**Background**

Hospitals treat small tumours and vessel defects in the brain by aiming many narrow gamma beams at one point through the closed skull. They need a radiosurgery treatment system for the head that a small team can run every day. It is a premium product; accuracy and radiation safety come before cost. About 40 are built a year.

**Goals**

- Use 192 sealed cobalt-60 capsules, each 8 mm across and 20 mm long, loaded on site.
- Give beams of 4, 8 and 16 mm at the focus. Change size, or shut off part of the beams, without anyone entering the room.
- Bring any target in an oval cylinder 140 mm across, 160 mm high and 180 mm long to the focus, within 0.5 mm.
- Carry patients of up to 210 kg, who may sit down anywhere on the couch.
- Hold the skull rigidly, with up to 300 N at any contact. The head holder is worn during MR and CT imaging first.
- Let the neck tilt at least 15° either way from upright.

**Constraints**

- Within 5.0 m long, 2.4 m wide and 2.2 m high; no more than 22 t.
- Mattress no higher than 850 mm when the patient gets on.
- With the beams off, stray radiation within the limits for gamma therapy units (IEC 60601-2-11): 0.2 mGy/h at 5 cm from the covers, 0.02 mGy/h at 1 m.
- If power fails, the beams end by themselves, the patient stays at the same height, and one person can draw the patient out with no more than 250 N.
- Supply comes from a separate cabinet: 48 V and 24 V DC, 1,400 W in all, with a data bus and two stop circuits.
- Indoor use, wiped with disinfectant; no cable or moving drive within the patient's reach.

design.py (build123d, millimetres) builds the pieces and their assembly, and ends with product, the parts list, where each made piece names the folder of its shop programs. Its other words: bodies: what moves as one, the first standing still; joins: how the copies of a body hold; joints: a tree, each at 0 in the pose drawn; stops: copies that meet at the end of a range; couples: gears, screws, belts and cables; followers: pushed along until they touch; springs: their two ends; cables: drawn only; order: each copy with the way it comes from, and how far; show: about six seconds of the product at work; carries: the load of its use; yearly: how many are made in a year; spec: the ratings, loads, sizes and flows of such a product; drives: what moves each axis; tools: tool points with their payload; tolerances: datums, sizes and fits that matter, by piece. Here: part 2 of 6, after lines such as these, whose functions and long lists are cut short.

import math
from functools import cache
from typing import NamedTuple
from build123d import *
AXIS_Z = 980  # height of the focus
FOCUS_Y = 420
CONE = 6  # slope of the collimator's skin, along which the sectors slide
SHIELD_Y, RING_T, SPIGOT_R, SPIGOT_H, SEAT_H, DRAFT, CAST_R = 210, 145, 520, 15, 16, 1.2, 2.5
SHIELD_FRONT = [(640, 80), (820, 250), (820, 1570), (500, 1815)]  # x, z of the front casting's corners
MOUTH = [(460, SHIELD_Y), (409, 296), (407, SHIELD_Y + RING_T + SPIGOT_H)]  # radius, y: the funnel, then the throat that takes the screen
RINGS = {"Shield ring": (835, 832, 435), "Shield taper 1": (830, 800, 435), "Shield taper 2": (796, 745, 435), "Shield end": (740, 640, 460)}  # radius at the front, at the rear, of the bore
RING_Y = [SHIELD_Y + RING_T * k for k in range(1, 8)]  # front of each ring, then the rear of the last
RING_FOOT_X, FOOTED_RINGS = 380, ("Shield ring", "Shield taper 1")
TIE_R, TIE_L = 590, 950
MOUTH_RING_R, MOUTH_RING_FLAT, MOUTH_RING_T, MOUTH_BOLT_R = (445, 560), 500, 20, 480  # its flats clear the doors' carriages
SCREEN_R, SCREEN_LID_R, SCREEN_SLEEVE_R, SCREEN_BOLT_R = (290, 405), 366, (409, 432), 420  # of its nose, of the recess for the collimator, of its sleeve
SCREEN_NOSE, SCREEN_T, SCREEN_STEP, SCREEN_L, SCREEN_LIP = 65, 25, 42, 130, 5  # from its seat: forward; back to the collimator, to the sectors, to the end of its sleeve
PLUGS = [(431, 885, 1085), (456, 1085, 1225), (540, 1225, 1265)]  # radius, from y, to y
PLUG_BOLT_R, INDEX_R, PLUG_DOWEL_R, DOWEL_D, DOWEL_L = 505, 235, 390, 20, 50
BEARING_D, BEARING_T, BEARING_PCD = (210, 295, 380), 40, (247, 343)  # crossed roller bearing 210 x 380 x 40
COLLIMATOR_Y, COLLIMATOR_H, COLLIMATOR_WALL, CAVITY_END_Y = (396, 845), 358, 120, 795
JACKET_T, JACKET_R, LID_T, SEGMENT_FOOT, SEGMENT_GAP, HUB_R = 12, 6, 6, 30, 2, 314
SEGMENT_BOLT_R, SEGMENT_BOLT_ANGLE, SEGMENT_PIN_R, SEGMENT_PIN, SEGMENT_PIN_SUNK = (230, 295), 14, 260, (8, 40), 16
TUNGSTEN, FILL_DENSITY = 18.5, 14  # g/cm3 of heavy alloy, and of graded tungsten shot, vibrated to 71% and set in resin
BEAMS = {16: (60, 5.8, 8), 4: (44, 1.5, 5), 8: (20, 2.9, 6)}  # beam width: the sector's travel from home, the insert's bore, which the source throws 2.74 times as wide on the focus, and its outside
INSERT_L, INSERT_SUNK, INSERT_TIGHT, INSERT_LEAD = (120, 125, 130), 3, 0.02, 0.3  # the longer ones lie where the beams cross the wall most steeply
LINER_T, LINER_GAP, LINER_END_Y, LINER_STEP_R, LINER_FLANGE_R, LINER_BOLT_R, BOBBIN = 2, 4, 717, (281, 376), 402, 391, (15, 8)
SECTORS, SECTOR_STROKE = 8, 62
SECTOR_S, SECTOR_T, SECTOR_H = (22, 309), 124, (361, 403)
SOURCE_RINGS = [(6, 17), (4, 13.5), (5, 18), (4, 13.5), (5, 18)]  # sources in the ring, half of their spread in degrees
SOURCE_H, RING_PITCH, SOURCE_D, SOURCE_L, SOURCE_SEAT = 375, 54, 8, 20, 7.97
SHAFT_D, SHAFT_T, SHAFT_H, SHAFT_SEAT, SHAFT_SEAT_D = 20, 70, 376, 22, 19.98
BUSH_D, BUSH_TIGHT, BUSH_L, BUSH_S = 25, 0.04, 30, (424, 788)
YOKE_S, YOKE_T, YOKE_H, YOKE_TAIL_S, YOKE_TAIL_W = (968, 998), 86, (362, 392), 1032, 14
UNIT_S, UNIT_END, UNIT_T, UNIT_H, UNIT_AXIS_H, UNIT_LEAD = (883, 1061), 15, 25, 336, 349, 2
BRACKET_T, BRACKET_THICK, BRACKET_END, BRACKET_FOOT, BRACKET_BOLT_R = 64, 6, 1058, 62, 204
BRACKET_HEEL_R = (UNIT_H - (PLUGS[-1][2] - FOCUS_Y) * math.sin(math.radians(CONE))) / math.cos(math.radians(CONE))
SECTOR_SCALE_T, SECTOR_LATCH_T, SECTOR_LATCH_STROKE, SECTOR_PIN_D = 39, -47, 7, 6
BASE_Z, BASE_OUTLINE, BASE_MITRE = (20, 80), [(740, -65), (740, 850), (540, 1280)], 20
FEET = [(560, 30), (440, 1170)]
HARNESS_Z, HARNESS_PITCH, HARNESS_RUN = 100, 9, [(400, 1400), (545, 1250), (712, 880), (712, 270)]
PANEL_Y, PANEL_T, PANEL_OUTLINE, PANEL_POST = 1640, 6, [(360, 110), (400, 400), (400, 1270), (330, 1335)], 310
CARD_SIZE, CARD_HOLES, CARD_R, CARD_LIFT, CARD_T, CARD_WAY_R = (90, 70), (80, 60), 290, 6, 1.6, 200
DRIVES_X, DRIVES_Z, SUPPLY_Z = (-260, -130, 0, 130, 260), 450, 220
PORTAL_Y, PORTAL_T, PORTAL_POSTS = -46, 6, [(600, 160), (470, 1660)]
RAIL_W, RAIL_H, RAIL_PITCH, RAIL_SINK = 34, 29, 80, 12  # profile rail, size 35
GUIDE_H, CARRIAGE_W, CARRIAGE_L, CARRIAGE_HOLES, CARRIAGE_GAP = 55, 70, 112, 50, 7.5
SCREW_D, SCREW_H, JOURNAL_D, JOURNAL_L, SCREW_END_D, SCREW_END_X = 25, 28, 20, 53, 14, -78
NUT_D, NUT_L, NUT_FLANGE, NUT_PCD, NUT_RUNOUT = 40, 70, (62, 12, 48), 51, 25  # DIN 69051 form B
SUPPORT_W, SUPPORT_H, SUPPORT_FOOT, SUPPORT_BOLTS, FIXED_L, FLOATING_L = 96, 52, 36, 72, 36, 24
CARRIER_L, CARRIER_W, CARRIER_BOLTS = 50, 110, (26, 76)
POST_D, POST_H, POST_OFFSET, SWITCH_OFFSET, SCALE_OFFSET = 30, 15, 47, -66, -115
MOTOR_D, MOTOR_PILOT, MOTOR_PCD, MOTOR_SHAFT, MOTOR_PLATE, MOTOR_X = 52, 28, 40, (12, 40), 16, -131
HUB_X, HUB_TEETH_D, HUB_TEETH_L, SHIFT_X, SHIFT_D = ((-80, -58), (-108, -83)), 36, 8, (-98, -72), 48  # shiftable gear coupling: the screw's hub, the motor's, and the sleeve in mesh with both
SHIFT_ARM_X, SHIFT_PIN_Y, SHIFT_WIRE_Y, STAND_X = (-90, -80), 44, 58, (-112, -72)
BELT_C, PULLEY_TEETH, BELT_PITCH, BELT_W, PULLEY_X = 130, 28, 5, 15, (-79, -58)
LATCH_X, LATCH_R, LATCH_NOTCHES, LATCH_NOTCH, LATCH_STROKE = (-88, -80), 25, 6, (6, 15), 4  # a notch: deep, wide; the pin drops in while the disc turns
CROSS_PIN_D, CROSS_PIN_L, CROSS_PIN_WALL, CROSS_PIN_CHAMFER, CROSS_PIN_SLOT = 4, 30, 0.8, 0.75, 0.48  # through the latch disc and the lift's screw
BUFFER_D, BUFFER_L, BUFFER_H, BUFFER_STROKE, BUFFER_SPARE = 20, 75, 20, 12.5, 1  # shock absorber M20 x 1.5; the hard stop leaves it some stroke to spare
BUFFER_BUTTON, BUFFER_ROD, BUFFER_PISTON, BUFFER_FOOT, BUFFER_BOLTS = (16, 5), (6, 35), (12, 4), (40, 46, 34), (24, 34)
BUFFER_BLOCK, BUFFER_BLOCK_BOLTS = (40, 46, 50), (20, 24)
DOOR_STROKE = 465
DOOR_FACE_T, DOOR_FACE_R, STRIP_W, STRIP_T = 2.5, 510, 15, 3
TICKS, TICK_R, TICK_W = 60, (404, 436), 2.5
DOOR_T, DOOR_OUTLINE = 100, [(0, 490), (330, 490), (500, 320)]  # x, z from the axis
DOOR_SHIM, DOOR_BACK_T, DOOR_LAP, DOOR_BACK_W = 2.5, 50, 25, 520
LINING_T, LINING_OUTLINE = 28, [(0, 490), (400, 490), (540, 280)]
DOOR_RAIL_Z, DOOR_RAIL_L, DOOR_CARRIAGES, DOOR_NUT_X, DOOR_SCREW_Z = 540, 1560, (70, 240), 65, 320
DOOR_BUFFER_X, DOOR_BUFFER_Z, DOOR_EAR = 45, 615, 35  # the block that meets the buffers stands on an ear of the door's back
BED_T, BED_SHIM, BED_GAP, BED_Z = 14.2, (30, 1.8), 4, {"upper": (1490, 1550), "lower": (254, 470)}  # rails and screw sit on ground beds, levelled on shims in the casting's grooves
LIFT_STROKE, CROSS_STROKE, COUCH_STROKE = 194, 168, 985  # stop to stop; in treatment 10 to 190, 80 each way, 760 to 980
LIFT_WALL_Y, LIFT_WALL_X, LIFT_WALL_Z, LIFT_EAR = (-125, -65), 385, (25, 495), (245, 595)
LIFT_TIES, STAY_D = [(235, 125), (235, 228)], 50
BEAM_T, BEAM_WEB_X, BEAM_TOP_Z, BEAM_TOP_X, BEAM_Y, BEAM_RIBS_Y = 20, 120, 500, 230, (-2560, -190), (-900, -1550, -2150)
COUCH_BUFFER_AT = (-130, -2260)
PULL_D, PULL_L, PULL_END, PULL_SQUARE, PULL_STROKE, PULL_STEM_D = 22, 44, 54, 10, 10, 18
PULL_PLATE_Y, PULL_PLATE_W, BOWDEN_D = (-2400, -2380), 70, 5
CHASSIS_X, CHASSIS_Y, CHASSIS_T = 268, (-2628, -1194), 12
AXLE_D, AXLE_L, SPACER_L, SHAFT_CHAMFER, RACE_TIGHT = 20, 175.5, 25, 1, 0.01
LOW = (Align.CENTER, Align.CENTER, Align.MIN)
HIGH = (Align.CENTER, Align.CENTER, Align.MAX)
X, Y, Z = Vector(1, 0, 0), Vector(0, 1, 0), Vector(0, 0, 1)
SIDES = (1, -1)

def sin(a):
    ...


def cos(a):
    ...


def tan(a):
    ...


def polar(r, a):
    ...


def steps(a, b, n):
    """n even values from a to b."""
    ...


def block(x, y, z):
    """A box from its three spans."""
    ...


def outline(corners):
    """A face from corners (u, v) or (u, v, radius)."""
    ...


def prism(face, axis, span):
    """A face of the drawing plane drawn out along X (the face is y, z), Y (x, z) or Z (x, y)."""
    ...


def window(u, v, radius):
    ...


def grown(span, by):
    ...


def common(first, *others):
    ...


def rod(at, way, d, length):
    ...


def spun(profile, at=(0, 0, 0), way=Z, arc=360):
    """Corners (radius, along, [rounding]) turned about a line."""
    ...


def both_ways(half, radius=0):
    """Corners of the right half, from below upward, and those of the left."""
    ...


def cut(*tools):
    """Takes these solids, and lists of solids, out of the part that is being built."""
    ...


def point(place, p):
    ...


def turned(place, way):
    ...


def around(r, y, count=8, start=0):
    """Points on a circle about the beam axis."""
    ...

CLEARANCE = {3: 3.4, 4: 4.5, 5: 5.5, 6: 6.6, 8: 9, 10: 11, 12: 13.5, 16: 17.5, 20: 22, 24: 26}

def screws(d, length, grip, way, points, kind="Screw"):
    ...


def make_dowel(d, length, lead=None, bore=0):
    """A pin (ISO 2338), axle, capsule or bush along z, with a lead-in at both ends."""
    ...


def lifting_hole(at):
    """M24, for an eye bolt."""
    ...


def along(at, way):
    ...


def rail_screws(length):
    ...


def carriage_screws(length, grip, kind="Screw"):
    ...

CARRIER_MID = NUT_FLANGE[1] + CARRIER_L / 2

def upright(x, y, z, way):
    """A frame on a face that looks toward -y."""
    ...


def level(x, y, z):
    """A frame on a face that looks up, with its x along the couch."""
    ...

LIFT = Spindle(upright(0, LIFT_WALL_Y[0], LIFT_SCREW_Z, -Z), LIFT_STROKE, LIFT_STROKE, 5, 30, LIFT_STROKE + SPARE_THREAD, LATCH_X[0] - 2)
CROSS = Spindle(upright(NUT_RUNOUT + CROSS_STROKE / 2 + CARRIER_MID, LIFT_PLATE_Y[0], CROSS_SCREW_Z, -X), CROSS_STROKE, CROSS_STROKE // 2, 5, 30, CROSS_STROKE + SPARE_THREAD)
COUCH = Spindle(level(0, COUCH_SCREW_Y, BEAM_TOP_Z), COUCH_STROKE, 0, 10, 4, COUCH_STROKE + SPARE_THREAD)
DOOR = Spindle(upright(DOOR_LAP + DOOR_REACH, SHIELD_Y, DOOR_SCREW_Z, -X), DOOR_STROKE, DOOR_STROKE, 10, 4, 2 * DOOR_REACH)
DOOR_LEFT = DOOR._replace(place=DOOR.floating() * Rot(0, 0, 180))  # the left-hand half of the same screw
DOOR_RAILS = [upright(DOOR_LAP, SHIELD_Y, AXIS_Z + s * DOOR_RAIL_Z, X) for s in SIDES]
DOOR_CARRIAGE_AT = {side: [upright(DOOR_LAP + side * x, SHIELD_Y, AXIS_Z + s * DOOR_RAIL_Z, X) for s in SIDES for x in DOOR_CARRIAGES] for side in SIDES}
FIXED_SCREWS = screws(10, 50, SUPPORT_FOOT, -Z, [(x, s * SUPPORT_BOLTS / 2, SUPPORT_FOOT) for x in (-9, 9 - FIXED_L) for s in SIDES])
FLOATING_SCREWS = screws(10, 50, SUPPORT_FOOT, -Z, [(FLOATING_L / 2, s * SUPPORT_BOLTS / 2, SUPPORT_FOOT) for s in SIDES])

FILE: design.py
BRACKET_SCREWS = screws(8, 50, SUPPORT_FOOT, -Z, [(MOTOR_PLATE / 2, s * SUPPORT_BOLTS / 2, SUPPORT_FOOT) for s in SIDES])
MOTOR_SCREWS = screws(5, 25, MOTOR_PLATE, -X, [(MOTOR_PLATE, y, SCREW_H + z) for y, z in (polar(MOTOR_PCD / 2, a) for a in range(45, 360, 90))])
NUT_SCREWS = screws(6, 25, NUT_FLANGE[1], X, [(0, y, SCREW_H + z) for y, z in (polar(NUT_PCD / 2, a) for a in range(45, 360, 90))])
POST_SCREW = screws(16, 35, POST_H, -Z, [(0, 0, POST_H)])
SWITCH_SCREW = screws(5, 25, 16, -Z, [(0, 0, 16)])
SOLENOID_SCREWS = screws(4, 10, 4, -Z, [(s * 19, 0, 4) for s in SIDES])
STAND_SCREWS = screws(5, 12, 4, -Z, [(x, SHIFT_WIRE_Y + 16, 4) for x in grown(STAND_X, -8)], "Button screw")
SENSOR_SCREW = screws(4, 10, 4, -Z, [(9, 0, 4)])
LIFT_LATCH = LIFT.place * Pos(sum(LATCH_X) / 2, -LATCH_R - 30, 0)
CROSS_PIN_AT = Vector(sum(LATCH_X) / 2, 0, SCREW_H)
LATCH_SCREWS = screws(5, 25, 16, -Z, [(s * 20, 0, 16) for s in SIDES])
LIFT_SENSOR = LIFT.place * Pos(sum(LATCH_X) / 2, LATCH_R + 12, 0) * Rot(0, 0, 90)
BUFFER_NOSE = -BUFFER_BUTTON[1] - BUFFER_SPARE
BUFFER_MID = BUFFER_NOSE - BUFFER_L / 2
BUFFER_SCREWS = screws(6, 50, BUFFER_FOOT[2], -Z, [(BUFFER_MID + a * BUFFER_BOLTS[0] / 2, b * BUFFER_BOLTS[1] / 2, BUFFER_FOOT[2]) for a in SIDES for b in SIDES])


class Buffers(NamedTuple):
    """A block on a fast slide, and a shock absorber at each end of its run. The block's frame has x along the run, and a buffer's stands where the block's face ends up."""
    block: Location
    stroke: int

    def ends(self):
        return [self.block * Pos(-BUFFER_BLOCK[0] / 2, 0, 0), self.block * Pos(self.stroke + BUFFER_BLOCK[0] / 2, 0, 0) * Rot(0, 0, 180)]


DOOR_BUFFERS = Buffers(upright(DOOR_LAP + DOOR_BUFFER_X, SHIELD_Y, AXIS_Z + DOOR_BUFFER_Z, X), DOOR_STROKE)  # on the right door; the screw stops the left one with it
COUCH_BUFFERS = Buffers(level(*COUCH_BUFFER_AT, BEAM_TOP_Z), COUCH_STROKE)


def buffer_block_screws(length, grip):
    return screws(8, length, grip, -Z, [(a * BUFFER_BLOCK_BOLTS[0] / 2, b * BUFFER_BLOCK_BOLTS[1] / 2, GUIDE_H + grip) for a in SIDES for b in SIDES])


def carrier_screws(length, grip, kind="Screw"):
    return screws(8, length, grip, -Z, [(CARRIER_MID + a * CARRIER_BOLTS[0] / 2, b * CARRIER_BOLTS[1] / 2, GUIDE_H + grip) for a in SIDES for b in SIDES], kind)


def scale_screws(stroke):
    return screws(5, 25, 16, -Z, [(s * (stroke / 2 + 52), 0, 16) for s in SIDES])


def head_screws(length, grip):
    return screws(4, length, grip, -Z, [(s * 15, 0, GUIDE_H + grip) for s in SIDES])


def spindle_screws(spindle):
    """All that a ball screw's set screws into its base."""
    ends = [spindle, DOOR_LEFT] if spindle is DOOR else [spindle]
    sets = [FIXED_SCREWS.at(spindle.place), FLOATING_SCREWS.at(spindle.floating()), BRACKET_SCREWS.at(spindle.motor()),
            POST_SCREW.at(*(p for e in ends for p in e.posts())), SWITCH_SCREW.at(*spindle.switches())]
    if spindle is not DOOR:
        sets.append(scale_screws(spindle.stroke).at(spindle.scale()))
    if spindle is CROSS or spindle is COUCH:
        sets.append(STAND_SCREWS.at(spindle.place))
    return sets


def cross_pin_hole():
    """From one notch of the latch disc to the opposite one."""
    return rod(CROSS_PIN_AT - Y * LATCH_R, Y, CROSS_PIN_D, 2 * LATCH_R)


def make_ball_screw(spindle):
    r, j, e, far = SCREW_D / 2, JOURNAL_D / 2, SCREW_END_D / 2, spindle.thread + FLOATING_L
    with BuildPart() as screw:
        add(spun([(0, spindle.end), (e, spindle.end), (e, -JOURNAL_L), (j, -JOURNAL_L), (j, 0), (r, 0), (r, spindle.thread), (j, spindle.thread), (j, far), (0, far)], (0, 0, SCREW_H), X))
        chamfer([screw.edges().filter_by(GeomType.CIRCLE).sort_by(Axis.X)[k] for k in (0, -1)], 0.5)
        if spindle is DOOR:  # square for the emergency crank, behind the left hatch
            add(block((far, far + 40), (-7, 7), (SCREW_H - 7, SCREW_H + 7)))
        if spindle is LIFT:
            cut(cross_pin_hole())
    return screw.part


def make_ball_nut():
    across, thick, flats = NUT_FLANGE
    with BuildPart() as nut:
        add(common(rod((0, 0, SCREW_H), X, across, thick), block((0, thick), (-across, across), (SCREW_H - flats / 2, SCREW_H + flats / 2))))
        add(rod((0, 0, SCREW_H), X, NUT_D - 0.03, NUT_L))
        cut(rod((0, 0, SCREW_H), X, SCREW_D + 0.1, NUT_L), NUT_SCREWS.clear())
    return nut.part


def support_face(fillet_r=0):
    return outline(both_ways([(SUPPORT_W / 2, 0), (SUPPORT_W / 2, SUPPORT_FOOT), (26, SUPPORT_FOOT, fillet_r), (26, SUPPORT_H)]))


def make_support(fixed):
    span = (-FIXED_L, 0) if fixed else (0, FLOATING_L)
    with BuildPart() as housing:
        add(prism(support_face(), "X", span))
        cut(rod((span[0], 0, SCREW_H), X, 32, FIXED_L), (FIXED_SCREWS if fixed else FLOATING_SCREWS).clear())
    return housing.part


def make_support_race(fixed):
    """The inner rings of a support's bearings; the fixed one with its lock nut."""
    j = JOURNAL_D / 2
    profile = [(j, -JOURNAL_L), (18, -JOURNAL_L), (18, -FIXED_L - 0.05), (15.97, -FIXED_L - 0.05), (15.97, 0), (j, 0)] if fixed else [(j, 0), (15.97, 0), (15.97, FLOATING_L), (j, FLOATING_L)]
    with BuildPart() as race:
        add(spun(profile, (0, 0, SCREW_H), X))
    return race.part


def make_nut_carrier():
    with BuildPart() as carrier:
        add(block((NUT_FLANGE[1], NUT_FLANGE[1] + CARRIER_L), (-CARRIER_W / 2, CARRIER_W / 2), (3, GUIDE_H)))
        cut(rod((0, 0, SCREW_H), X, NUT_D, NUT_L), NUT_SCREWS.tapped(), carrier_screws(12, 0).tapped(16))
    return carrier.part


def make_motor_bracket():
    with BuildPart() as bracket:
        add(prism(support_face(3.2), "X", (0, MOTOR_PLATE)))
        cut(rod((0, 0, SCREW_H), X, MOTOR_PILOT, MOTOR_PLATE), MOTOR_SCREWS.clear(), BRACKET_SCREWS.clear())
    return bracket.part


def make_gear_motor():
    r, shaft = MOTOR_D / 2, MOTOR_SHAFT[0] / 2 + 0.03
    with BuildPart() as motor:  # pilot, planetary gear, motor, encoder
        add(spun([(shaft, 3), (MOTOR_PILOT / 2 - 0.02, 3), (MOTOR_PILOT / 2 - 0.02, 0), (r, 0), (r, -65), (r - 1, -65), (r - 1, -173), (20, -173), (20, -195), (0, -195), (0, -20), (12, -20), (12, -12), (shaft, -12)], (0, 0, SCREW_H), X))
        cut(MOTOR_SCREWS.tapped())
    return motor.part


def make_gear_shaft():  # with the flange of its planet carrier
    with BuildPart() as shaft:
        add([rod((-19.9, 0, SCREW_H), X, MOTOR_SHAFT[0], MOTOR_SHAFT[1] + 19.9), rod((-19.9, 0, SCREW_H), X, 23, 7.8)])
    return shaft.part


def make_ratchet_clutch():
    near, far, d, e, m = HUB_X[0][1], HUB_X[1][0], SHIFT_D, SCREW_END_D / 2, MOTOR_SHAFT[0] / 2
    with BuildPart() as coupling:
        add(spun([(e, near), (d / 2, near), (d / 2, -77), (d / 2 - 3, -77), (d / 2 - 3, -89), (d / 2, -89), (d / 2, far), (m, far), (m, -88), (e, -80)], (0, 0, SCREW_H), X))
    return coupling.part


def make_screw_hub():
    (teeth, near), r = HUB_X[0], HUB_TEETH_D / 2
    with BuildPart() as hub:
        add(spun([(SCREW_END_D / 2, near), (r - 2, near), (r - 2, teeth + HUB_TEETH_L), (r, teeth + HUB_TEETH_L), (r, teeth), (SCREW_END_D / 2, teeth)], (0, 0, SCREW_H), X))
    return hub.part


def make_motor_hub():
    with BuildPart() as hub:
        add(rod((HUB_X[1][0], 0, SCREW_H), X, HUB_TEETH_D, HUB_X[1][1] - HUB_X[1][0]))
        cut(rod((HUB_X[1][0], 0, SCREW_H), X, MOTOR_SHAFT[0], 40))
    return hub.part


def make_shift_sleeve():
    with BuildPart() as sleeve:
        add([rod((SHIFT_X[0], 0, SCREW_H), X, SHIFT_D, SHIFT_X[1] - SHIFT_X[0]), block(SHIFT_ARM_X, (0, SHIFT_WIRE_Y + 6), (SCREW_H - 8, SCREW_H + 8))])
        cut(rod((SHIFT_X[0], 0, SCREW_H), X, HUB_TEETH_D + 0.1, 40), rod((SHIFT_X[0], SHIFT_PIN_Y, SCREW_H), X, 8.06, 40))
    return sleeve.part


def make_shift_stand():  # guides the slip ring's arm, seats the cable's sheath, and holds the spring that pushes the sleeve into mesh
    wide = (SHIFT_PIN_Y - 10, SHIFT_WIRE_Y + 8)
    with BuildPart() as stand:
        add(block(STAND_X, (wide[0], wide[1] + 16), (0, STAND_SCREWS.grip)))
        add([block(x, wide, (0, SCREW_H + 10)) for x in ((STAND_X[0], SHIFT_ARM_X[0] - PULL_STROKE), (SHIFT_ARM_X[1], STAND_X[1]))])
        add(rod((STAND_X[0], SHIFT_PIN_Y, SCREW_H), X, 8, STAND_X[1] - STAND_X[0]))
        cut(STAND_SCREWS.clear(), rod((STAND_X[0], SHIFT_WIRE_Y, SCREW_H), X, BOWDEN_D + 1, 20))
    return stand.part


PULLEY_R = PULLEY_TEETH * BELT_PITCH / 2 / math.pi


def make_pulley(bore):  # HTD 5M, with a clamp hub
    (a, b), r = PULLEY_X, PULLEY_R - 0.57
    with BuildPart() as pulley:
        add(spun([(bore / 2, a), (r + 3, a), (r + 3, a + 2), (r, a + 2), (r, b - 2), (r + 3, b - 2), (r + 3, b), (bore / 2, b)], (0, 0, SCREW_H), X))
    return pulley.part


def make_belt():  # HTD 5M-400-15
    with BuildPart() as belt:
        with BuildSketch(Plane.YZ.offset(sum(PULLEY_X) / 2)):
            with Locations((BELT_C / 2, SCREW_H)):
                SlotCenterToCenter(BELT_C, 2 * (PULLEY_R + 1.2))
                SlotCenterToCenter(BELT_C, 2 * (PULLEY_R - 0.57), mode=Mode.SUBTRACT)
        extrude(amount=BELT_W / 2, both=True)
    return belt.part


def make_latch_disc():
    with BuildPart() as latch:
        with BuildSketch(Plane.YZ.offset(LATCH_X[0])):
            with Locations((0, SCREW_H)):
                Circle(LATCH_R)
                Circle(SCREW_END_D / 2 - 0.02, mode=Mode.SUBTRACT)
                with PolarLocations(LATCH_R, LATCH_NOTCHES):
                    RectangleRounded(2 * LATCH_NOTCH[0], LATCH_NOTCH[1], 2, mode=Mode.SUBTRACT)
        extrude(amount=LATCH_X[1] - LATCH_X[0])
        cut(cross_pin_hole())
    return latch.part


def make_cross_pin():  # ISO 8752, as fitted
    with BuildPart() as pin:
        with Locations((0, 0, -CROSS_PIN_L / 2)):
            Cylinder(CROSS_PIN_D / 2, CROSS_PIN_L)
            chamfer(pin.edges().filter_by(GeomType.CIRCLE), CROSS_PIN_CHAMFER, 0.5 * CROSS_PIN_WALL)
            Cylinder(CROSS_PIN_D / 2 - CROSS_PIN_WALL, CROSS_PIN_L, mode=Mode.SUBTRACT)
        with Locations((0, -CROSS_PIN_D / 2, -CROSS_PIN_L / 2)):
            Box(CROSS_PIN_SLOT, CROSS_PIN_D, CROSS_PIN_L, mode=Mode.SUBTRACT)
    return pin.part


def make_lift_solenoid():
    with BuildPart() as solenoid:
        add(block((-15, 15), (-25, 22), (0, SCREW_H + 16)))
        add(block((-25, 25), (-8, 8), (0, 16)))
        cut(LATCH_SCREWS.clear(), rod((0, -15, SCREW_H), Y, 8.1, 37), rod((0, -15, SCREW_H), Y, 14.1, 15 + LATCH_STROKE))
    return solenoid.part


def make_lift_latch_pin():
    with BuildPart() as pin:
        add([rod((0, -15, SCREW_H), Y, 14, 15), rod((0, -15, SCREW_H), Y, 8, 44)])
    return pin.part


def make_optical_sensor():
    with BuildPart() as sensor:
        add(block((-5, 14), (-6, 6), (0, 4)))
        add(block((-5, 4), (-6, 6), (0, 24)))
        cut(SENSOR_SCREW.clear())
    return sensor.part


def make_stop_post():
    with BuildPart() as post:
        Cylinder(POST_D / 2, POST_H, align=LOW)
        chamfer(post.edges().filter_by(GeomType.CIRCLE).sort_by(Axis.Z)[-1], 1)
        Hole(CLEARANCE[POST_SCREW.d] / 2)
    return post.part


def make_buffer():  # in its foot mount
    floor = BUFFER_NOSE - BUFFER_ROD[1] - BUFFER_PISTON[1]
    with BuildPart() as buffer:
        with Locations((BUFFER_MID, 0, 0)):
            Box(*BUFFER_FOOT, align=LOW)
        add(rod((BUFFER_NOSE, 0, BUFFER_H), -X, BUFFER_D, BUFFER_L))
        cut(BUFFER_SCREWS.clear(), rod((floor, 0, BUFFER_H), X, BUFFER_ROD[0] + 0.1, BUFFER_L), rod((floor, 0, BUFFER_H), X, BUFFER_PISTON[0] + 0.1, BUFFER_PISTON[1] + BUFFER_STROKE))
    return buffer.part


def make_buffer_rod():
    (_, button), (_, shank) = BUFFER_BUTTON, BUFFER_ROD
    with BuildPart() as plunger:
        add([rod((-x, 0, BUFFER_H), -X, *size) for x, size in ((0, BUFFER_BUTTON), (button, BUFFER_ROD), (button + shank, BUFFER_PISTON))])
    return plunger.part


def make_buffer_block():
    with BuildPart() as striker:
        with Locations((0, 0, GUIDE_H)):
            Box(*BUFFER_BLOCK, align=HIGH)
        cut(buffer_block_screws(25, CHASSIS_T).tapped(20))
    return striker.part


def make_limit_switch():
    with BuildPart() as switch:
        Box(30, 18, 16, align=LOW)
        cut(SWITCH_SCREW.clear())
    return switch.part


def make_scale(stroke):
    with BuildPart() as scale_bar:
        Box(stroke + 120, 18, 16, align=LOW)
        Box(stroke + 88, 18, 25, align=LOW)
        cut(scale_screws(stroke).clear())
    return scale_bar.part


def make_scale_head():
    with BuildPart() as head:
        add(block((-25, 25), (-9, 9), (26, GUIDE_H)))
        cut(head_screws(10, 0).tapped())
    return head.part


# ---------------------------------------------------------------- Sectors
FOCUS = Vector(0, FOCUS_Y, AXIS_Z)
SECTOR_ANGLES = [360 * (k + 0.5) / SECTORS for k in range(SECTORS)]
SECTOR_PLACES = [Pos(FOCUS) * Rot(0, a, 0) * Plane((0, 0, 0), x_dir=(0, cos(CONE), -sin(CONE)), z_dir=(0, sin(CONE), cos(CONE))).location for a in SECTOR_ANGLES]
FLANGE_Y = PLUGS[-1][2]
YOKE_MID = sum(YOKE_S) / 2
SHAFT_S = (SECTOR_S[1] - SHAFT_SEAT, YOKE_S[0])
SPRING_S = (BUSH_S[1] + BUSH_L, YOKE_S[0])


def sources(travel=0):
    """The middles of a sector's 24 sources when it has run so far from home."""
    return [Vector(BEAMS[4][0] + RING_PITCH * k - travel, SOURCE_H * sin(a), SOURCE_H * cos(a)) for k, (count, spread) in enumerate(SOURCE_RINGS) for a in steps(-spread, spread, count)]


SOURCE_AIMS = [(middle, beam.normalized()) for middle, beam in zip(sources(), sources(BEAMS[4][0]))]  # each capsule points at the focus
SOURCE_PLACES = [along(middle + out * (SOURCE_L / 2), -out) for middle, out in SOURCE_AIMS]


def on_flange(r, t, off=0):
    """A point of the sector's frame at radius r, so far behind the plug's flange."""
    y = FLANGE_Y - FOCUS_Y + off
    return y * cos(CONE) - r * sin(CONE), t, y * sin(CONE) + r * cos(CONE)


UNIT_TOP = UNIT_H + 24
UNIT_STOPS = (UNIT_S[0] + UNIT_END, YOKE_MID + 23)
SECTOR_LATCH = Pos(YOKE_S[0] - SECTOR_PIN_D / 2 - 0.5, SECTOR_LATCH_T, UNIT_H)
SECTOR_SENSOR = Pos(YOKE_TAIL_S - 4, SECTOR_LATCH_T, UNIT_H)
FOOT_SCREWS = screws(8, 20, BRACKET_THICK, (-cos(CONE), 0, -sin(CONE)), [on_flange(BRACKET_BOLT_R, s * 40, BRACKET_THICK) for s in SIDES])
UNIT_SCREWS = screws(4, 30, UNIT_TOP - UNIT_H, -Z, [(s, t * 17, UNIT_TOP) for s in (UNIT_S[0] + UNIT_END / 2, UNIT_STOPS[1] + UNIT_END / 2) for t in SIDES])
SECTOR_MOTOR_SCREWS = screws(4, 12, 5, -X, [(UNIT_S[1] + 5, t * 22, UNIT_AXIS_H + 3) for t in SIDES])
SHAFT_SCREWS = screws(8, 45, YOKE_S[1] - YOKE_S[0], -X, [(YOKE_S[1], t * SHAFT_T, SHAFT_H) for t in SIDES])
YOKE_SCREWS = screws(4, 35, YOKE_H[1] - YOKE_H[0], -Z, [(YOKE_MID, t * 12, YOKE_H[1]) for t in SIDES])
READER_SCREWS = screws(4, 35, YOKE_H[1] - YOKE_H[0], -Z, [(YOKE_MID + s * 8, SECTOR_SCALE_T, YOKE_H[1]) for s in SIDES])
SECTOR_SCALE_SCREWS = screws(4, 12, 6, -Z, [(YOKE_MID - SECTOR_STROKE / 2 + s * 58, SECTOR_SCALE_T, UNIT_H + 6) for s in SIDES])


def sector_face():
    with BuildSketch() as section:
        Circle(SECTOR_H[1])
        Circle(SECTOR_H[0], mode=Mode.SUBTRACT)
        Rectangle(2 * SECTOR_T, 500, align=(Align.CENTER, Align.MIN), mode=Mode.INTERSECT)
        fillet(section.vertices(), 2)
    return section.face()


def pocket(d, depth):
    """A drilled hole along z with the drill's point."""
    return [(0, 0), (d / 2, 0), (d / 2, depth), (0, depth + d / 2 / tan(59))]


def make_sector():
    with BuildPart() as sector:
        add(prism(sector_face(), "X", SECTOR_S))
        cut([spun(pocket(SOURCE_SEAT, 40), middle - out * (40 - SOURCE_L / 2), out) for middle, out in SOURCE_AIMS])
        cut([spun(pocket(SHAFT_SEAT_D, SHAFT_SEAT), (SECTOR_S[1], t * SHAFT_T, SHAFT_H), -X) for t in SIDES])
    return sector.part


def make_sector_shaft():
    with BuildPart() as shaft:
        add(rod((SHAFT_S[0], 0, 0), X, SHAFT_D + 0.03, SHAFT_S[1] - SHAFT_S[0]))
        chamfer(shaft.edges().filter_by(GeomType.CIRCLE), SHAFT_CHAMFER)
        cut(rod((SHAFT_S[1], 0, 0), -X, SHAFT_SCREWS.d, SHAFT_SCREWS.depth()))
    return shaft.part


def make_yoke():
    """Its tail holds the latch pin down until the sector is home, and only then covers the optical sensor."""
    (front, rear), (a, b) = YOKE_S, (SECTOR_LATCH_T + t * YOKE_TAIL_W / 2 for t in SIDES)
    corners = [(front, -YOKE_T, 1), (rear, -YOKE_T, 1), (rear, b, 6), (YOKE_TAIL_S, b, 1), (YOKE_TAIL_S, a, 1), (rear, a, 6), (rear, YOKE_T, 1), (front, YOKE_T, 1)]
    with BuildPart() as yoke:
        add(prism(outline(corners), "Z", YOKE_H))
        cut(SHAFT_SCREWS.clear(), YOKE_SCREWS.clear(), READER_SCREWS.clear())
    return yoke.part


def make_sector_bracket():
    t, heel_r = BRACKET_THICK, BRACKET_HEEL_R
    side = lambda r, off: on_flange(r, 0, off)[::2]
    inner_r = (UNIT_H - t - (FLANGE_Y - FOCUS_Y + t) * sin(CONE)) / cos(CONE)
    section = outline([(BRACKET_END, UNIT_H), (*side(heel_r, 0), 2.5 * t), side(heel_r - BRACKET_FOOT, 0), side(heel_r - BRACKET_FOOT, t), (*side(inner_r, t), 1.5 * t), (BRACKET_END, UNIT_H - t)])
    with BuildPart() as bracket:
        add(prism(section, "Y", (-BRACKET_T, BRACKET_T)))
        cut(FOOT_SCREWS.clear(), *(s.tapped(t) for s in (UNIT_SCREWS, SECTOR_SCALE_SCREWS, SOLENOID_SCREWS.at(SECTOR_LATCH), SENSOR_SCREW.at(SECTOR_SENSOR))))
    return bracket.part


def make_unit_rail():
    with BuildPart() as rail:
        add(block(UNIT_S, (-UNIT_T, UNIT_T), (UNIT_H, UNIT_TOP)))
        add(block((UNIT_S[1] - 12, UNIT_S[1]), (-UNIT_T - 2, UNIT_T + 2), (UNIT_H, UNIT_TOP + 4)))
        cut(block(UNIT_STOPS, (-18, 18), (UNIT_H + 4, UNIT_TOP)), block(UNIT_STOPS, (-UNIT_T, UNIT_T), (UNIT_H + 18, UNIT_TOP)))
        cut(rod((UNIT_S[0] + 4, 0, UNIT_AXIS_H), X, 8.06, 140), rod((UNIT_S[1], 0, UNIT_AXIS_H), -X, 20, 36), UNIT_SCREWS.clear(), SECTOR_MOTOR_SCREWS.tapped())
    return rail.part


def make_unit_block():
    with BuildPart() as slider:
        add(block((YOKE_MID - 23, YOKE_MID + 23), (-17.95, 17.95), (UNIT_H + 4.05, YOKE_H[0])))
        cut(rod((UNIT_S[0], 0, UNIT_AXIS_H), X, 8.06, 140), YOKE_SCREWS.tapped())
    return slider.part


def make_unit_screw():  # with its bellows coupling
    s = UNIT_S[1]
    with BuildPart() as screw:
        add(spun([(0, UNIT_S[0] + 4.05), (4, UNIT_S[0] + 4.05), (4, s - 35.95), (9, s - 35.95), (9, s - 3), (3, s - 3), (3, s - 16), (0, s - 16)], (0, 0, UNIT_AXIS_H), X))
    return screw.part


def make_sector_motor():
    s = UNIT_S[1]
    with BuildPart() as motor:  # flange, motor, encoder
        add(block((s, s + 5), (-27, 27), (UNIT_AXIS_H - 18, UNIT_AXIS_H + 18)))
        add(spun([(0, s), (17.5, s), (17.5, s + 76), (15, s + 76), (15, s + 94), (0, s + 94)], (0, 0, UNIT_AXIS_H), X))
        cut(rod((s, 0, UNIT_AXIS_H), X, 6.06, 20), SECTOR_MOTOR_SCREWS.clear())
    return motor.part


def make_sector_motor_shaft():
    with BuildPart() as shaft:
        add(rod((UNIT_S[1] - 15, 0, UNIT_AXIS_H), X, 6, 34.9))
    return shaft.part


def make_sector_scale():
    mid, t = YOKE_MID - SECTOR_STROKE / 2, (SECTOR_SCALE_T - 7, SECTOR_SCALE_T + 7)
    with BuildPart() as scale_bar:
        add(block((mid - 64, mid + 64), t, (UNIT_H, UNIT_H + 6)))
        add(block((mid - 52, mid + 52), t, (UNIT_H, UNIT_H + 12)))
        cut(SECTOR_SCALE_SCREWS.clear())
    return scale_bar.part


def make_sector_reader():
    with BuildPart() as reader:
        add(block(YOKE_S, (SECTOR_SCALE_T - 7, SECTOR_SCALE_T + 7), (UNIT_H + 13, YOKE_H[0])))
        cut(READER_SCREWS.tapped())
    return reader.part


def make_sector_solenoid():
    with BuildPart() as solenoid:
        Box(46, 12, 4, align=LOW)
        Box(28, 24, 20, align=LOW)
        cut(SOLENOID_SCREWS.clear(), rod((0, 0, 2), Z, SECTOR_PIN_D + 0.1, 18), rod((0, 0, 2), Z, 10.1, 6 + SECTOR_LATCH_STROKE))
    return solenoid.part


def make_sector_latch_pin():
    with BuildPart() as pin:
        add([rod((0, 0, 2), Z, 10, 6), rod((0, 0, 2), Z, SECTOR_PIN_D, 23)])
    return pin.part


# ---------------------------------------------------------------- Collimator and plug
def cone_r(y, h=COLLIMATOR_H):
    return (h - (y - FOCUS_Y) * sin(CONE)) / cos(CONE)


# Beside a bore, and with the sectors at home or blocked, 24 mm of iron (0.39 a cm) and 96 of shot (0.78 a cm) pass 0.02% of the cobalt's radiation at most.
WALL_H = (COLLIMATOR_H - COLLIMATOR_WALL, COLLIMATOR_H)
FILL_H = grown(WALL_H, -JACKET_T)
JACKET_Y = COLLIMATOR_Y[0] + LID_T


class Channel(NamedTuple):
    beam: int
    way: Vector  # from the focus
    near: float  # how far out it enters the wall
    far: float

    def d(self):
        return BEAMS[self.beam][2]

    def length(self):
        """Of its insert."""
        return max((length for length in INSERT_L if length + INSERT_SUNK < self.far - self.near), default=INSERT_L[0])

    def insert(self):
        return along(FOCUS + self.way * ((self.near + self.far - self.length()) / 2), self.way)


def channels(place):
    """One sector's 72 channels."""
    found = []
    for beam, (travel, _, _) in BEAMS.items():
        for source in sources(travel):
            way = turned(place, source).normalized()
            lean = math.hypot(way.X, way.Z) * cos(CONE) + way.Y * sin(CONE)
            found.append(Channel(beam, way, WALL_H[0] / lean, WALL_H[1] / lean))
    return found


AXIS = Vector(0, 0, AXIS_Z)
SEGMENT_PLACES = [Pos(AXIS) * Rot(0, a, 0) * Pos(-AXIS) for a in SECTOR_ANGLES]
SEGMENT_CHANNELS = channels(SEGMENT_PLACES[0].inverse() * SECTOR_PLACES[0])
SEGMENT_SCREWS = screws(10, 70, COLLIMATOR_Y[1] - CAVITY_END_Y, -Y, [around(r, COLLIMATOR_Y[1], 1, s * SEGMENT_BOLT_ANGLE)[0] for r in SEGMENT_BOLT_R for s in SIDES])
SEGMENT_PINS = [Vector(around(SEGMENT_PIN_R, CAVITY_END_Y, 1, s * SEGMENT_BOLT_ANGLE)[0]) for s in SIDES]
BEARING_Y = (COLLIMATOR_Y[1], COLLIMATOR_Y[1] + BEARING_T)
RACE_SCREWS = screws(12, 45, 25, -Y, around(BEARING_PCD[0] / 2, BEARING_Y[0] + 25, SECTORS, SECTOR_ANGLES[0]))
PLUG_SCREWS = screws(16, 420, FLANGE_Y + 20 - BEARING_Y[1], -Y, around(BEARING_PCD[1] / 2, FLANGE_Y + 20), "Stud")
FLANGE_SCREWS = screws(20, 70, FLANGE_Y - RING_Y[-1], -Y, around(PLUG_BOLT_R, FLANGE_Y, start=22.5))
SCREEN_Y = RING_Y[0] + SPIGOT_H
SCREEN_NOSE_Y = SCREEN_Y - SCREEN_NOSE
SCREEN_SCREWS = screws(10, 150, SCREEN_L, -Y, around(SCREEN_BOLT_R, SCREEN_Y + SCREEN_L))
LINER_RIM_Y = SCREEN_NOSE_Y - BOBBIN[1]
LINER_SCREWS = screws(4, 6, LINER_T, Y, around(LINER_BOLT_R, LINER_RIM_Y - LINER_T, 4, 45))
BOBBIN_STUDS = screws(4, 10, 0, Y, around(LINER_BOLT_R, SCREEN_NOSE_Y, 4, 45))
INDEX_HOLES = around(INDEX_R, BEARING_Y[0], SECTORS, SECTOR_ANGLES[0])
INDEX_PINS = [Vector(at) for at in INDEX_HOLES[3::4]]
PLUG_DOWELS = [[Vector(at) for at in around(PLUG_DOWEL_R, rear, 2, 90)] for _, _, rear in PLUGS[:2]]  # they keep the bushes in line
SENSOR_DEPTH = 22
PANEL_STUDS = screws(12, 420, PANEL_Y + PANEL_T + 19 - FLANGE_Y, -Y, [(a * PANEL_POST, PANEL_Y + PANEL_T + 19, AXIS_Z + b * PANEL_POST) for a in SIDES for b in SIDES], "Stud")


LID_SCREWS = screws(4, 16, LID_T, Y, [around(round(cone_r(JACKET_Y + 3, h), 1), COLLIMATOR_Y[0], 1, a)[0]  # of one segment
                                      for h, a in ((WALL_H[0] + JACKET_T / 2, 0), *((WALL_H[1] - JACKET_T / 2, s * 90 / SECTORS) for s in SIDES))], "Countersunk screw")


def fill_section():
    (inner, outer), front, rear = FILL_H, JACKET_Y, CAVITY_END_Y - SEGMENT_FOOT
    return [(cone_r(front, outer), front), (cone_r(rear, outer), rear, JACKET_R), (cone_r(rear, inner), rear, JACKET_R), (cone_r(front, inner), front)]


def eighth(section):
    return spun(section, AXIS, Y, 360 / SECTORS).rotate(Axis(AXIS, Y), -180 / SECTORS)


def insert_seats(tight):
    return [rod(FOCUS + c.way * (c.near - 6), c.way, c.d() - tight, c.far - c.near + 12) for c in SEGMENT_CHANNELS]

def segment_blank(rear=CAVITY_END_Y):
    """Two conical walls on one foot, open at the front and at both sides."""
    (inner, outer), front, half = WALL_H, JACKET_Y, 180 / SECTORS
    walls = eighth([(cone_r(front, outer), front), (cone_r(rear, outer), rear), (cone_r(rear, inner), rear), (cone_r(front, inner), front), *fill_section()[::-1]])
    tip = AXIS_Z + SEGMENT_GAP / 2 / sin(half)
    return common(walls, prism(outline(both_ways([(0, tip), (outer * 1.1 * tan(half), tip + outer * 1.1)])), "Y", grown((front, rear), 1)))


def make_collimator_segment():
    with BuildPart() as segment:
        add(segment_blank())
        cut(insert_seats(INSERT_TIGHT), SEGMENT_SCREWS.tapped(SEGMENT_FOOT), LID_SCREWS.tapped())
        cut([rod(at, -Y, SEGMENT_PIN[0], SEGMENT_FOOT) for at in SEGMENT_PINS])
    return segment.part


def make_collimator_hub():
    t = COLLIMATOR_Y[1] - CAVITY_END_Y
    with BuildPart() as hub:
        add(rod((0, CAVITY_END_Y, AXIS_Z), Y, 2 * HUB_R, t))
        cut(rod((0, CAVITY_END_Y, AXIS_Z), Y, 12, t), RACE_SCREWS.tapped(), [spun(pocket(DOWEL_D, 25), at, -Y) for at in INDEX_HOLES])
        cut(SEGMENT_SCREWS.at(*SEGMENT_PLACES).clear(), [rod(point(place, at), Y, SEGMENT_PIN[0], t) for place in SEGMENT_PLACES for at in SEGMENT_PINS])
    return hub.part


def make_collimator_fill():  # one segment's share of the ring, which is poured without joints
    with BuildPart() as fill:
        add(eighth(fill_section()))
        cut(insert_seats(0))
    return fill.part


def fill_grams():
    room = outline(fill_section())
    inserts = sum(math.pi / 4 * c.d() ** 2 * (c.far - c.near) for c in SEGMENT_CHANNELS) * (FILL_H[1] - FILL_H[0]) / COLLIMATOR_WALL
    return round((2 * math.pi / SECTORS * room.center().X * room.area - inserts) * FILL_DENSITY / 1000, -2)


def make_collimator_insert(beam, length):
    _, bore, d = BEAMS[beam]
    return make_dowel(d, length, INSERT_LEAD, bore)


def make_collimator_lid():
    (inner, outer), front = (round(cone_r(JACKET_Y, h)) for h in WALL_H), COLLIMATOR_Y[0]
    with BuildPart() as lid:
        add(spun([(inner, front), (outer, front), (outer, JACKET_Y), (inner, JACKET_Y)], AXIS, Y))
        cut(LID_SCREWS.at(*SEGMENT_PLACES).countersunk())
    return lid.part


def make_collision_sensor():  # M12, along z from the cavity's bottom; it reads the rim of the hole in the liner, whichever way that is pushed
    with BuildPart() as sensor:
        add(spun([(0, LINER_END_Y - CAVITY_END_Y + 1), (4, LINER_END_Y - CAVITY_END_Y + 1), (4, LINER_END_Y - CAVITY_END_Y + 5), (6, LINER_END_Y - CAVITY_END_Y + 5), (6, SENSOR_DEPTH - 4), (0, SENSOR_DEPTH - 4)]))
    return sensor.part


def make_bearing_ring(inner):
    (bore, pitch, outside), (a, b) = BEARING_D, BEARING_Y
    with BuildPart() as ring:
        if inner:
            add(spun([(bore / 2, a), (pitch / 2 - 0.02, a), (pitch / 2 - 0.02, a + 15), (pitch / 2 + 5, a + 20), (pitch / 2 - 0.02, a + 25), (pitch / 2 - 0.02, b - 2), (bore / 2, b - 2)], AXIS, Y))
            cut(RACE_SCREWS.sunk(15))
        else:
            add(spun([(pitch / 2, a + 2), (outside / 2, a + 2), (outside / 2, b), (pitch / 2, b), (pitch / 2, a + 25), (pitch / 2 + 5.02, a + 20), (pitch / 2, a + 15)], AXIS, Y))
            cut(PLUG_SCREWS.tapped())
    return ring.part


def make_plug(k):
    radius, front, rear = PLUGS[k]
    with BuildPart() as plug:
        add(rod((0, front, AXIS_Z), Y, 2 * radius, rear - front))
        cut([rod(point(place, (BUSH_S[0] - 20, t * SHAFT_T, SHAFT_H)), turned(place, X), 22 if k == 1 else BUSH_D, 440) for place in SECTOR_PLACES for t in SIDES])
        cut(PLUG_SCREWS.clear(), rod((0, front, AXIS_Z), Y, 17.5, rear - front))
        cut([spun(pocket(DOWEL_D, DOWEL_L / 2 + 2), at, Y if at.Y == front else -Y) for pins in PLUG_DOWELS for at in pins if at.Y in (front, rear)])
        cut(lifting_hole((0, (front + rear) / 2, AXIS_Z + radius)))
        if k == 0:
            cut([spun(pocket(DOWEL_D, 35), (at.X, front, at.Z), Y) for at in INDEX_PINS])
        if k == 2:
            cut(FLANGE_SCREWS.clear(), FOOT_SCREWS.at(*SECTOR_PLACES).tapped(), PANEL_STUDS.tapped(rear - front))
    return plug.part


def screen_section():
    """A nose of 45 degrees between the sources and the patient's body, and a sleeve round the front of the sectors."""
    (bore, nose), (inner, outer), (lid, step, end) = SCREEN_R, SCREEN_SLEEVE_R, (SCREEN_Y + t for t in (SCREEN_T, SCREEN_STEP, SCREEN_L))
    front = [(bore, lid), (bore, lid - SCREEN_LIP), (bore + lid - SCREEN_LIP - SCREEN_NOSE_Y, SCREEN_NOSE_Y), (nose, SCREEN_NOSE_Y), (nose, SCREEN_Y), (outer, SCREEN_Y)]
    return front + [(outer, end), (inner, end), (inner, step), (SCREEN_LID_R, step), (SCREEN_LID_R, lid)]


def make_screen():
    with BuildPart() as screen:
        add(spun(screen_section(), AXIS, Y))
        cut(SCREEN_SCREWS.clear(), BOBBIN_STUDS.tapped())
    return screen.part


def screen_grams():
    section = outline(screen_section())
    return round(2 * math.pi * section.center().X * section.area * TUNGSTEN / 1000, -3)


def liner_section(off):
    """The liner's inside (0) or outside (LINER_T), from its bottom to its rim, with z from the bottom toward the couch."""
    h, step_y, (near, far) = COLLIMATOR_H - COLLIMATOR_WALL - LINER_GAP - LINER_T + off, COLLIMATOR_Y[0] - LINER_GAP, LINER_STEP_R
    step, rim = LINER_END_Y - step_y - off, LINER_END_Y - LINER_RIM_Y - off
    out = off * math.tan(math.atan2(rim - step, far - near) / 2)
    return [(0, -off), (cone_r(LINER_END_Y - LINER_T + off, h), -off, 30 + off), (cone_r(step_y - LINER_T + off, h), step, 6 - off), (near + out, step, 6 + off), (far + out, rim, 6 - off), (LINER_FLANGE_R, rim)]


LINER_PLACE = Plane((0, LINER_END_Y - LINER_T, AXIS_Z), x_dir=X, z_dir=-Y).location


def make_liner():
    with BuildPart() as liner:
        add(spun(liner_section(0) + liner_section(LINER_T)[::-1]))
        cut(LINER_SCREWS.at(LINER_PLACE.inverse()).clear(), rod((0, 0, 0), -Z, 11, LINER_T))
    return liner.part


def make_bobbin():  # the liner hangs on four, and gives about 1 mm to a push of 50 N
    with BuildPart() as bobbin:
        Cylinder(BOBBIN[0] / 2, BOBBIN[1], align=LOW)
        Cylinder(BOBBIN_STUDS.d / 2, BOBBIN_STUDS.length, align=HIGH)
        cut(rod((0, 0, BOBBIN[1]), -Z, LINER_SCREWS.d, LINER_SCREWS.depth()))
    return bobbin.part


# ---------------------------------------------------------------- Shield and base
TIE_RODS = screws(24, TIE_L, TIE_L - 50, -Y, around(TIE_R, RING_Y[0] - 50 + TIE_L), "Stud")
STAY_RODS = screws(24, 410, 410 - 45, Y, [(s * x, SHIELD_Y + 45 - 410, z) for x, z in LIFT_TIES for s in SIDES], "Stud")
PORTAL_STUDS = screws(12, 300, 300 - 25, Y, [(s * x, SHIELD_Y + 25 - 300, z) for x, z in PORTAL_POSTS for s in SIDES], "Stud")
MOUTH_SCREWS = screws(12, 40, MOUTH_RING_T, Y, around(MOUTH_BOLT_R, SHIELD_Y - MOUTH_RING_T, 4, 45), "Countersunk screw")
WALL_SCREWS = screws(16, 90, LIFT_WALL_Y[1] - LIFT_WALL_Y[0], Y, [(s * x, LIFT_WALL_Y[0], sum(BASE_Z) / 2) for x in (160, 235) for s in SIDES])
FEET_AT = [(s * x, y, 0) for x, y in FEET for s in SIDES]
CLAMP_SCREW = screws(5, 12, 2, -Z, [(32, 0, 2)], "Button screw")


def clamp_place(side, leg, share):
    """On a leg of the harness, with x toward the middle of the base."""
    a, b = (Vector(side * x, y, BASE_Z[1]) for x, y in HARNESS_RUN[leg:leg + 2])
    inward = (b - a).cross(Z).normalized() * side
    return Plane(a + (b - a) * share - inward * (HARNESS_PITCH / 2), x_dir=inward, z_dir=Z).location


CLAMP_PLACES = [clamp_place(side, leg, share) for side in SIDES for leg, share in ((0, 0.88), (2, 0.15), (2, 0.7))]


def spigot(y):
    """The step that centres the next ring on a rear face at y."""
    return spun([(0, y - 1), (SPIGOT_R + 5, y - 1), (SPIGOT_R + 5, y), (SPIGOT_R - 2.5, y, CAST_R), (SPIGOT_R - 3.5, y + SPIGOT_H), (0, y + SPIGOT_H)], AXIS, Y)


def drafted(corners, y):
    """A slab from y to the next ring, drafted behind its first SEAT_H."""
    face = Plane.XZ.offset(-y - SEAT_H) * outline(corners)
    return Solid.extrude(face, -Y * SEAT_H).fuse(Solid.extrude_taper(-face, Y * (RING_T - SEAT_H), DRAFT))


BED_FLOOR_Y = SHIELD_Y + BED_T + BED_SHIM[1]
BED_SCREWS = screws(10, 35, BED_FLOOR_Y - SHIELD_Y, Y, [(DOOR_LAP + RAIL_PITCH * k, SHIELD_Y, z) for z in (AXIS_Z + DOOR_RAIL_Z, AXIS_Z - DOOR_RAIL_Z, DOOR_SCREW_Z) for k in range(-9, 10, 2)], "Countersunk screw")


def bed_screws(which):
    low, high = BED_Z[which]
    return BED_SCREWS._replace(seats=[(at, way) for at, way in BED_SCREWS.seats if low < at.Z < high])


@cache
def shield_front_blank():
    with BuildPart() as casting:
        add(drafted(both_ways(SHIELD_FRONT, 60), SHIELD_Y))
        add(spigot(RING_Y[0]))
        cut(spun([(0, SHIELD_Y), *MOUTH, (0, SCREEN_Y)], AXIS, Y))
        for low, high in (grown(z, BED_GAP) for z in BED_Z.values()):
            cut(prism(outline([(SHIELD_Y, low - 1), (BED_FLOOR_Y, low, CAST_R), (BED_FLOOR_Y, high, CAST_R), (SHIELD_Y, high + 1)]), "X", (-900, 900)))
    return casting.part


def make_shield_front():
    post_tips = [spun(pocket(POST_SCREW.d + 3, 6), (at.X, BED_FLOOR_Y, at.Z), Y) for at, _ in POST_SCREW.at(*DOOR.posts(), *DOOR_LEFT.posts()).seats]
    with BuildPart() as shield:
        add(shield_front_blank())
        cut(*(s.tapped() for s in (TIE_RODS, STAY_RODS, PORTAL_STUDS, MOUTH_SCREWS, SCREEN_SCREWS, BED_SCREWS, BUFFER_SCREWS.at(*DOOR_BUFFERS.ends()))), post_tips, stud_holes("Shield front"))
    return shield.part


def make_door_bed(which):  # ground on both faces
    with BuildPart() as bed:
        add(prism(window(grown((DOOR_LAP, DOOR_LAP), DOOR_RAIL_L / 2), BED_Z[which], 8), "Y", (SHIELD_Y, SHIELD_Y + BED_T)))
        cut(bed_screws(which).countersunk(), *(s.tapped(BED_T) for s in (rail_screws(DOOR_RAIL_L).at(*DOOR_RAILS), *spindle_screws(DOOR))))
    return bed.part


def ring_y(name):
    return RING_Y[{"Shield ring": 0, "Shield taper 1": 3, "Shield taper 2": 4, "Shield end": 5}[name]]


def shield_ring_blank(name):
    (front, rear, bore), y = RINGS[name], ring_y(name)
    with BuildPart() as casting:
        add(spun([(0, y), (front, y), (front, y + SEAT_H), (rear, y + RING_T), (0, y + RING_T)], AXIS, Y))
        if name in FOOTED_RINGS:
            add(drafted(both_ways([(RING_FOOT_X, BASE_Z[1], 20), (RING_FOOT_X + 60, 400, 0)]), y))
        if name != "Shield end":
            add(spigot(y + RING_T))
        cut(spun([(0, y), (SPIGOT_R, y), (SPIGOT_R - 1, y + SEAT_H, CAST_R), (bore, y + SEAT_H), (bore + 4, y + RING_T + SPIGOT_H), (0, y + RING_T + SPIGOT_H)], AXIS, Y))
        if name == "Shield taper 2":
            cut(spun([(0, y + RING_T), (RINGS["Shield end"][2], y + RING_T, CAST_R), (RINGS["Shield end"][2] + 1, y + RING_T + SPIGOT_H), (0, y + RING_T + SPIGOT_H)], AXIS, Y))
    return casting.part


def make_shield_ring(name):
    with BuildPart() as ring:
        add(shield_ring_blank(name))
        cut(TIE_RODS.clear())
        if name == "Shield ring":
            cut([hole.moved(Pos(0, -RING_T, 0)) for hole in stud_holes(name)])
        else:
            cut(stud_holes(name))
        if name == "Shield end":
            cut(FLANGE_SCREWS.tapped())
    return ring.part


def make_mouth_ring():
    with BuildPart() as ring:
        with BuildSketch(Plane.XZ.offset(-SHIELD_Y)):
            with Locations((0, AXIS_Z)):
                Circle(MOUTH_RING_R[1])
                Circle(MOUTH_RING_R[0], mode=Mode.SUBTRACT)
                Rectangle(3 * MOUTH_RING_R[1], 2 * MOUTH_RING_FLAT, mode=Mode.INTERSECT)
        extrude(amount=MOUTH_RING_T)
        cut(MOUTH_SCREWS.countersunk())
    return ring.part


def make_base_plate():  # its front edge is ground square for the lift's wall
    x, y = BASE_OUTLINE[0]
    with BuildPart() as base:
        add(prism(outline(both_ways([(x - BASE_MITRE, y, 0), (x, y + BASE_MITRE, 10), *BASE_OUTLINE[1:]], 30)), "Z", BASE_Z))
        cut(WALL_SCREWS.tapped(), CLAMP_SCREW.at(*CLAMP_PLACES).tapped(), [rod(p, Z, 24, BASE_Z[1]) for p in FEET_AT], stud_holes("Base plate"))
    return base.part


def make_levelling_foot():
    with BuildPart() as foot:
        add(spun([(0, 0), (80, 0), (80, 7), (30, 11), (12, 11), (12, BASE_Z[1] - 4), (0, BASE_Z[1] - 4)]))
        with BuildSketch():
            RegularPolygon(23, 6, major_radius=False)  # for a flat spanner
        extrude(amount=BASE_Z[0] - 2)
    return foot.part


def make_harness_clamp():
    high = HARNESS_Z - BASE_Z[1]
    with BuildPart() as clamp:
        add([rod((0, -6, high), Y, 2 * high, 12), block((0, 40), (-6, 6), (0, CLAMP_SCREW.grip))])
        cut(rod((0, -6, high), Y, 2 * high - 2, 12), CLAMP_SCREW.clear())
    return clamp.part


# ---------------------------------------------------------------- Doors
DOOR_Y = (DOOR_FACE_T, DOOR_FACE_T + DOOR_T)
DOOR_BACK_Y = (DOOR_Y[1] + DOOR_SHIM, DOOR_Y[1] + DOOR_SHIM + DOOR_BACK_T)
LINING_Y = (DOOR_BACK_Y[1] + DOOR_SHIM, DOOR_BACK_Y[1] + DOOR_SHIM + LINING_T)
DOOR_PLACES = {1: Pos(AXIS), -1: Pos(AXIS) * Rot(0, 180, 0)}
DOOR_BACK_PLACES = {side: Pos(DOOR_LAP, sum(DOOR_BACK_Y) / 2, AXIS_Z) * Rot(0, 0, 90 - 90 * side) for side in SIDES}
DOOR_SCREWS = screws(12, 100, LINING_Y[1] - DOOR_Y[1], -Y, [(x, LINING_Y[1], s * z) for x, z in ((100, 400), (380, 250)) for s in SIDES], "Countersunk screw")
DOOR_BACK_SCREWS = DOOR_SCREWS.at(*(DOOR_BACK_PLACES[side].inverse() * DOOR_PLACES[side] for side in SIDES))  # one plate suits both doors
FACE_SCREWS = screws(5, 12, DOOR_FACE_T, Y, [(x, 0, z) for x, z in (polar(490, a) for a in (-72, -24, 24, 72))], "Button screw")
STRIP_SCREWS = screws(5, 12, STRIP_T, Y, [(1 + STRIP_W / 2, DOOR_FACE_T - STRIP_T, s * 468) for s in SIDES], "Button screw")


def door_plate(upper, span):
    """A layer of the right door, from the corners of its upper half."""
    return prism(outline([(x + 1, z, 10 * bool(x)) for x, z in upper] + [(x + 1, -z, 10 * bool(x)) for x, z in upper[::-1]]), "Y", span)


def make_door():
    with BuildPart() as door:
        add(door_plate(DOOR_OUTLINE, DOOR_Y))
        cut(DOOR_SCREWS.tapped(), FACE_SCREWS.tapped(), STRIP_SCREWS.tapped(), [lifting_hole((235, sum(DOOR_Y) / 2, DOOR_OUTLINE[0][1])).moved(Pos(0, 0, z)) for z in (0, 36 - 2 * DOOR_OUTLINE[0][1])])
    return door.part


def make_door_back():  # ground; hangs on the carriages, and laps the other door
    top, tab, w = DOOR_RAIL_Z + 45, DOOR_SCREW_Z - 56 - AXIS_Z, DOOR_BACK_W
    corners = [(1, -top), (DOOR_NUT_X - 50, tab, 10), (DOOR_NUT_X + 50, tab, 10), (DOOR_NUT_X + 90, -top, 20), (320, -top, 10), (w, -250, 10), (w, 250, 10), (320, top, 10)]
    ear_x, ear_z = DOOR_BUFFER_X + DOOR_EAR, DOOR_BUFFER_Z + DOOR_EAR
    corners += [(ear_x, top, 20), (ear_x, ear_z, 10), (1, ear_z, 10)]
    right = DOOR_BACK_PLACES[1].inverse()
    with BuildPart() as back_plate:
        add(prism(outline(corners), "Y", (-DOOR_BACK_T / 2, DOOR_BACK_T / 2)))
        cut(carriage_screws(60, DOOR_BACK_T).at(*DOOR_CARRIAGE_AT[1]).at(right).clear(), carrier_screws(60, DOOR_BACK_T).at(right * DOOR.nut()).clear())
        cut(DOOR_BACK_SCREWS.clear(), buffer_block_screws(60, DOOR_BACK_T).at(right * DOOR_BUFFERS.block).clear())
    return back_plate.part


def make_door_lining():  # fills the room between the rails, and laps the mouth ring
    with BuildPart() as lining:
        add(door_plate(LINING_OUTLINE, LINING_Y))
        cut(DOOR_SCREWS.countersunk())
    return lining.part


def make_door_face():
    with BuildPart() as face:
        with BuildSketch(Plane.XZ):
            Circle(DOOR_FACE_R)
            with Locations((STRIP_W + 1.5, 0)):
                Rectangle(600, 1200, align=(Align.MIN, Align.CENTER), mode=Mode.INTERSECT)
            with PolarLocations(sum(TICK_R) / 2, TICKS - 1, 180 / TICKS - 90, 180 - 180 / TICKS):
                SlotOverall(TICK_R[1] - TICK_R[0], TICK_W, mode=Mode.SUBTRACT)
        extrude(amount=-DOOR_FACE_T)
        cut(FACE_SCREWS.clear())
    return face.part


def make_door_strip():
    with BuildPart() as strip:
        add(block((1, 1 + STRIP_W), (DOOR_FACE_T - STRIP_T, DOOR_FACE_T), (-DOOR_FACE_R, DOOR_FACE_R)))
        cut(STRIP_SCREWS.clear())
    return strip.part


# ---------------------------------------------------------------- Electronics
PANEL_BACK = PANEL_Y + PANEL_T
CARD_PLACES = [Pos(AXIS) * Rot(0, a, 0) * Plane((0, PANEL_BACK + CARD_LIFT, CARD_R), x_dir=-X, z_dir=Y).location for a in SECTOR_ANGLES]
CARD_SCREWS = screws(3, 12, CARD_T + CARD_LIFT, -Z, [(a * CARD_HOLES[0] / 2, b * CARD_HOLES[1] / 2, CARD_T) for a in SIDES for b in SIDES])
DRIVE_PLACES = [upright(x, PANEL_Y, DRIVES_Z, X) for x in DRIVES_X]
TERMINAL_PLACE, CONTACTOR_PLACE, INLET_PLACE = (upright(x, PANEL_Y, SUPPLY_Z, X) for x in (0, -200, 200))
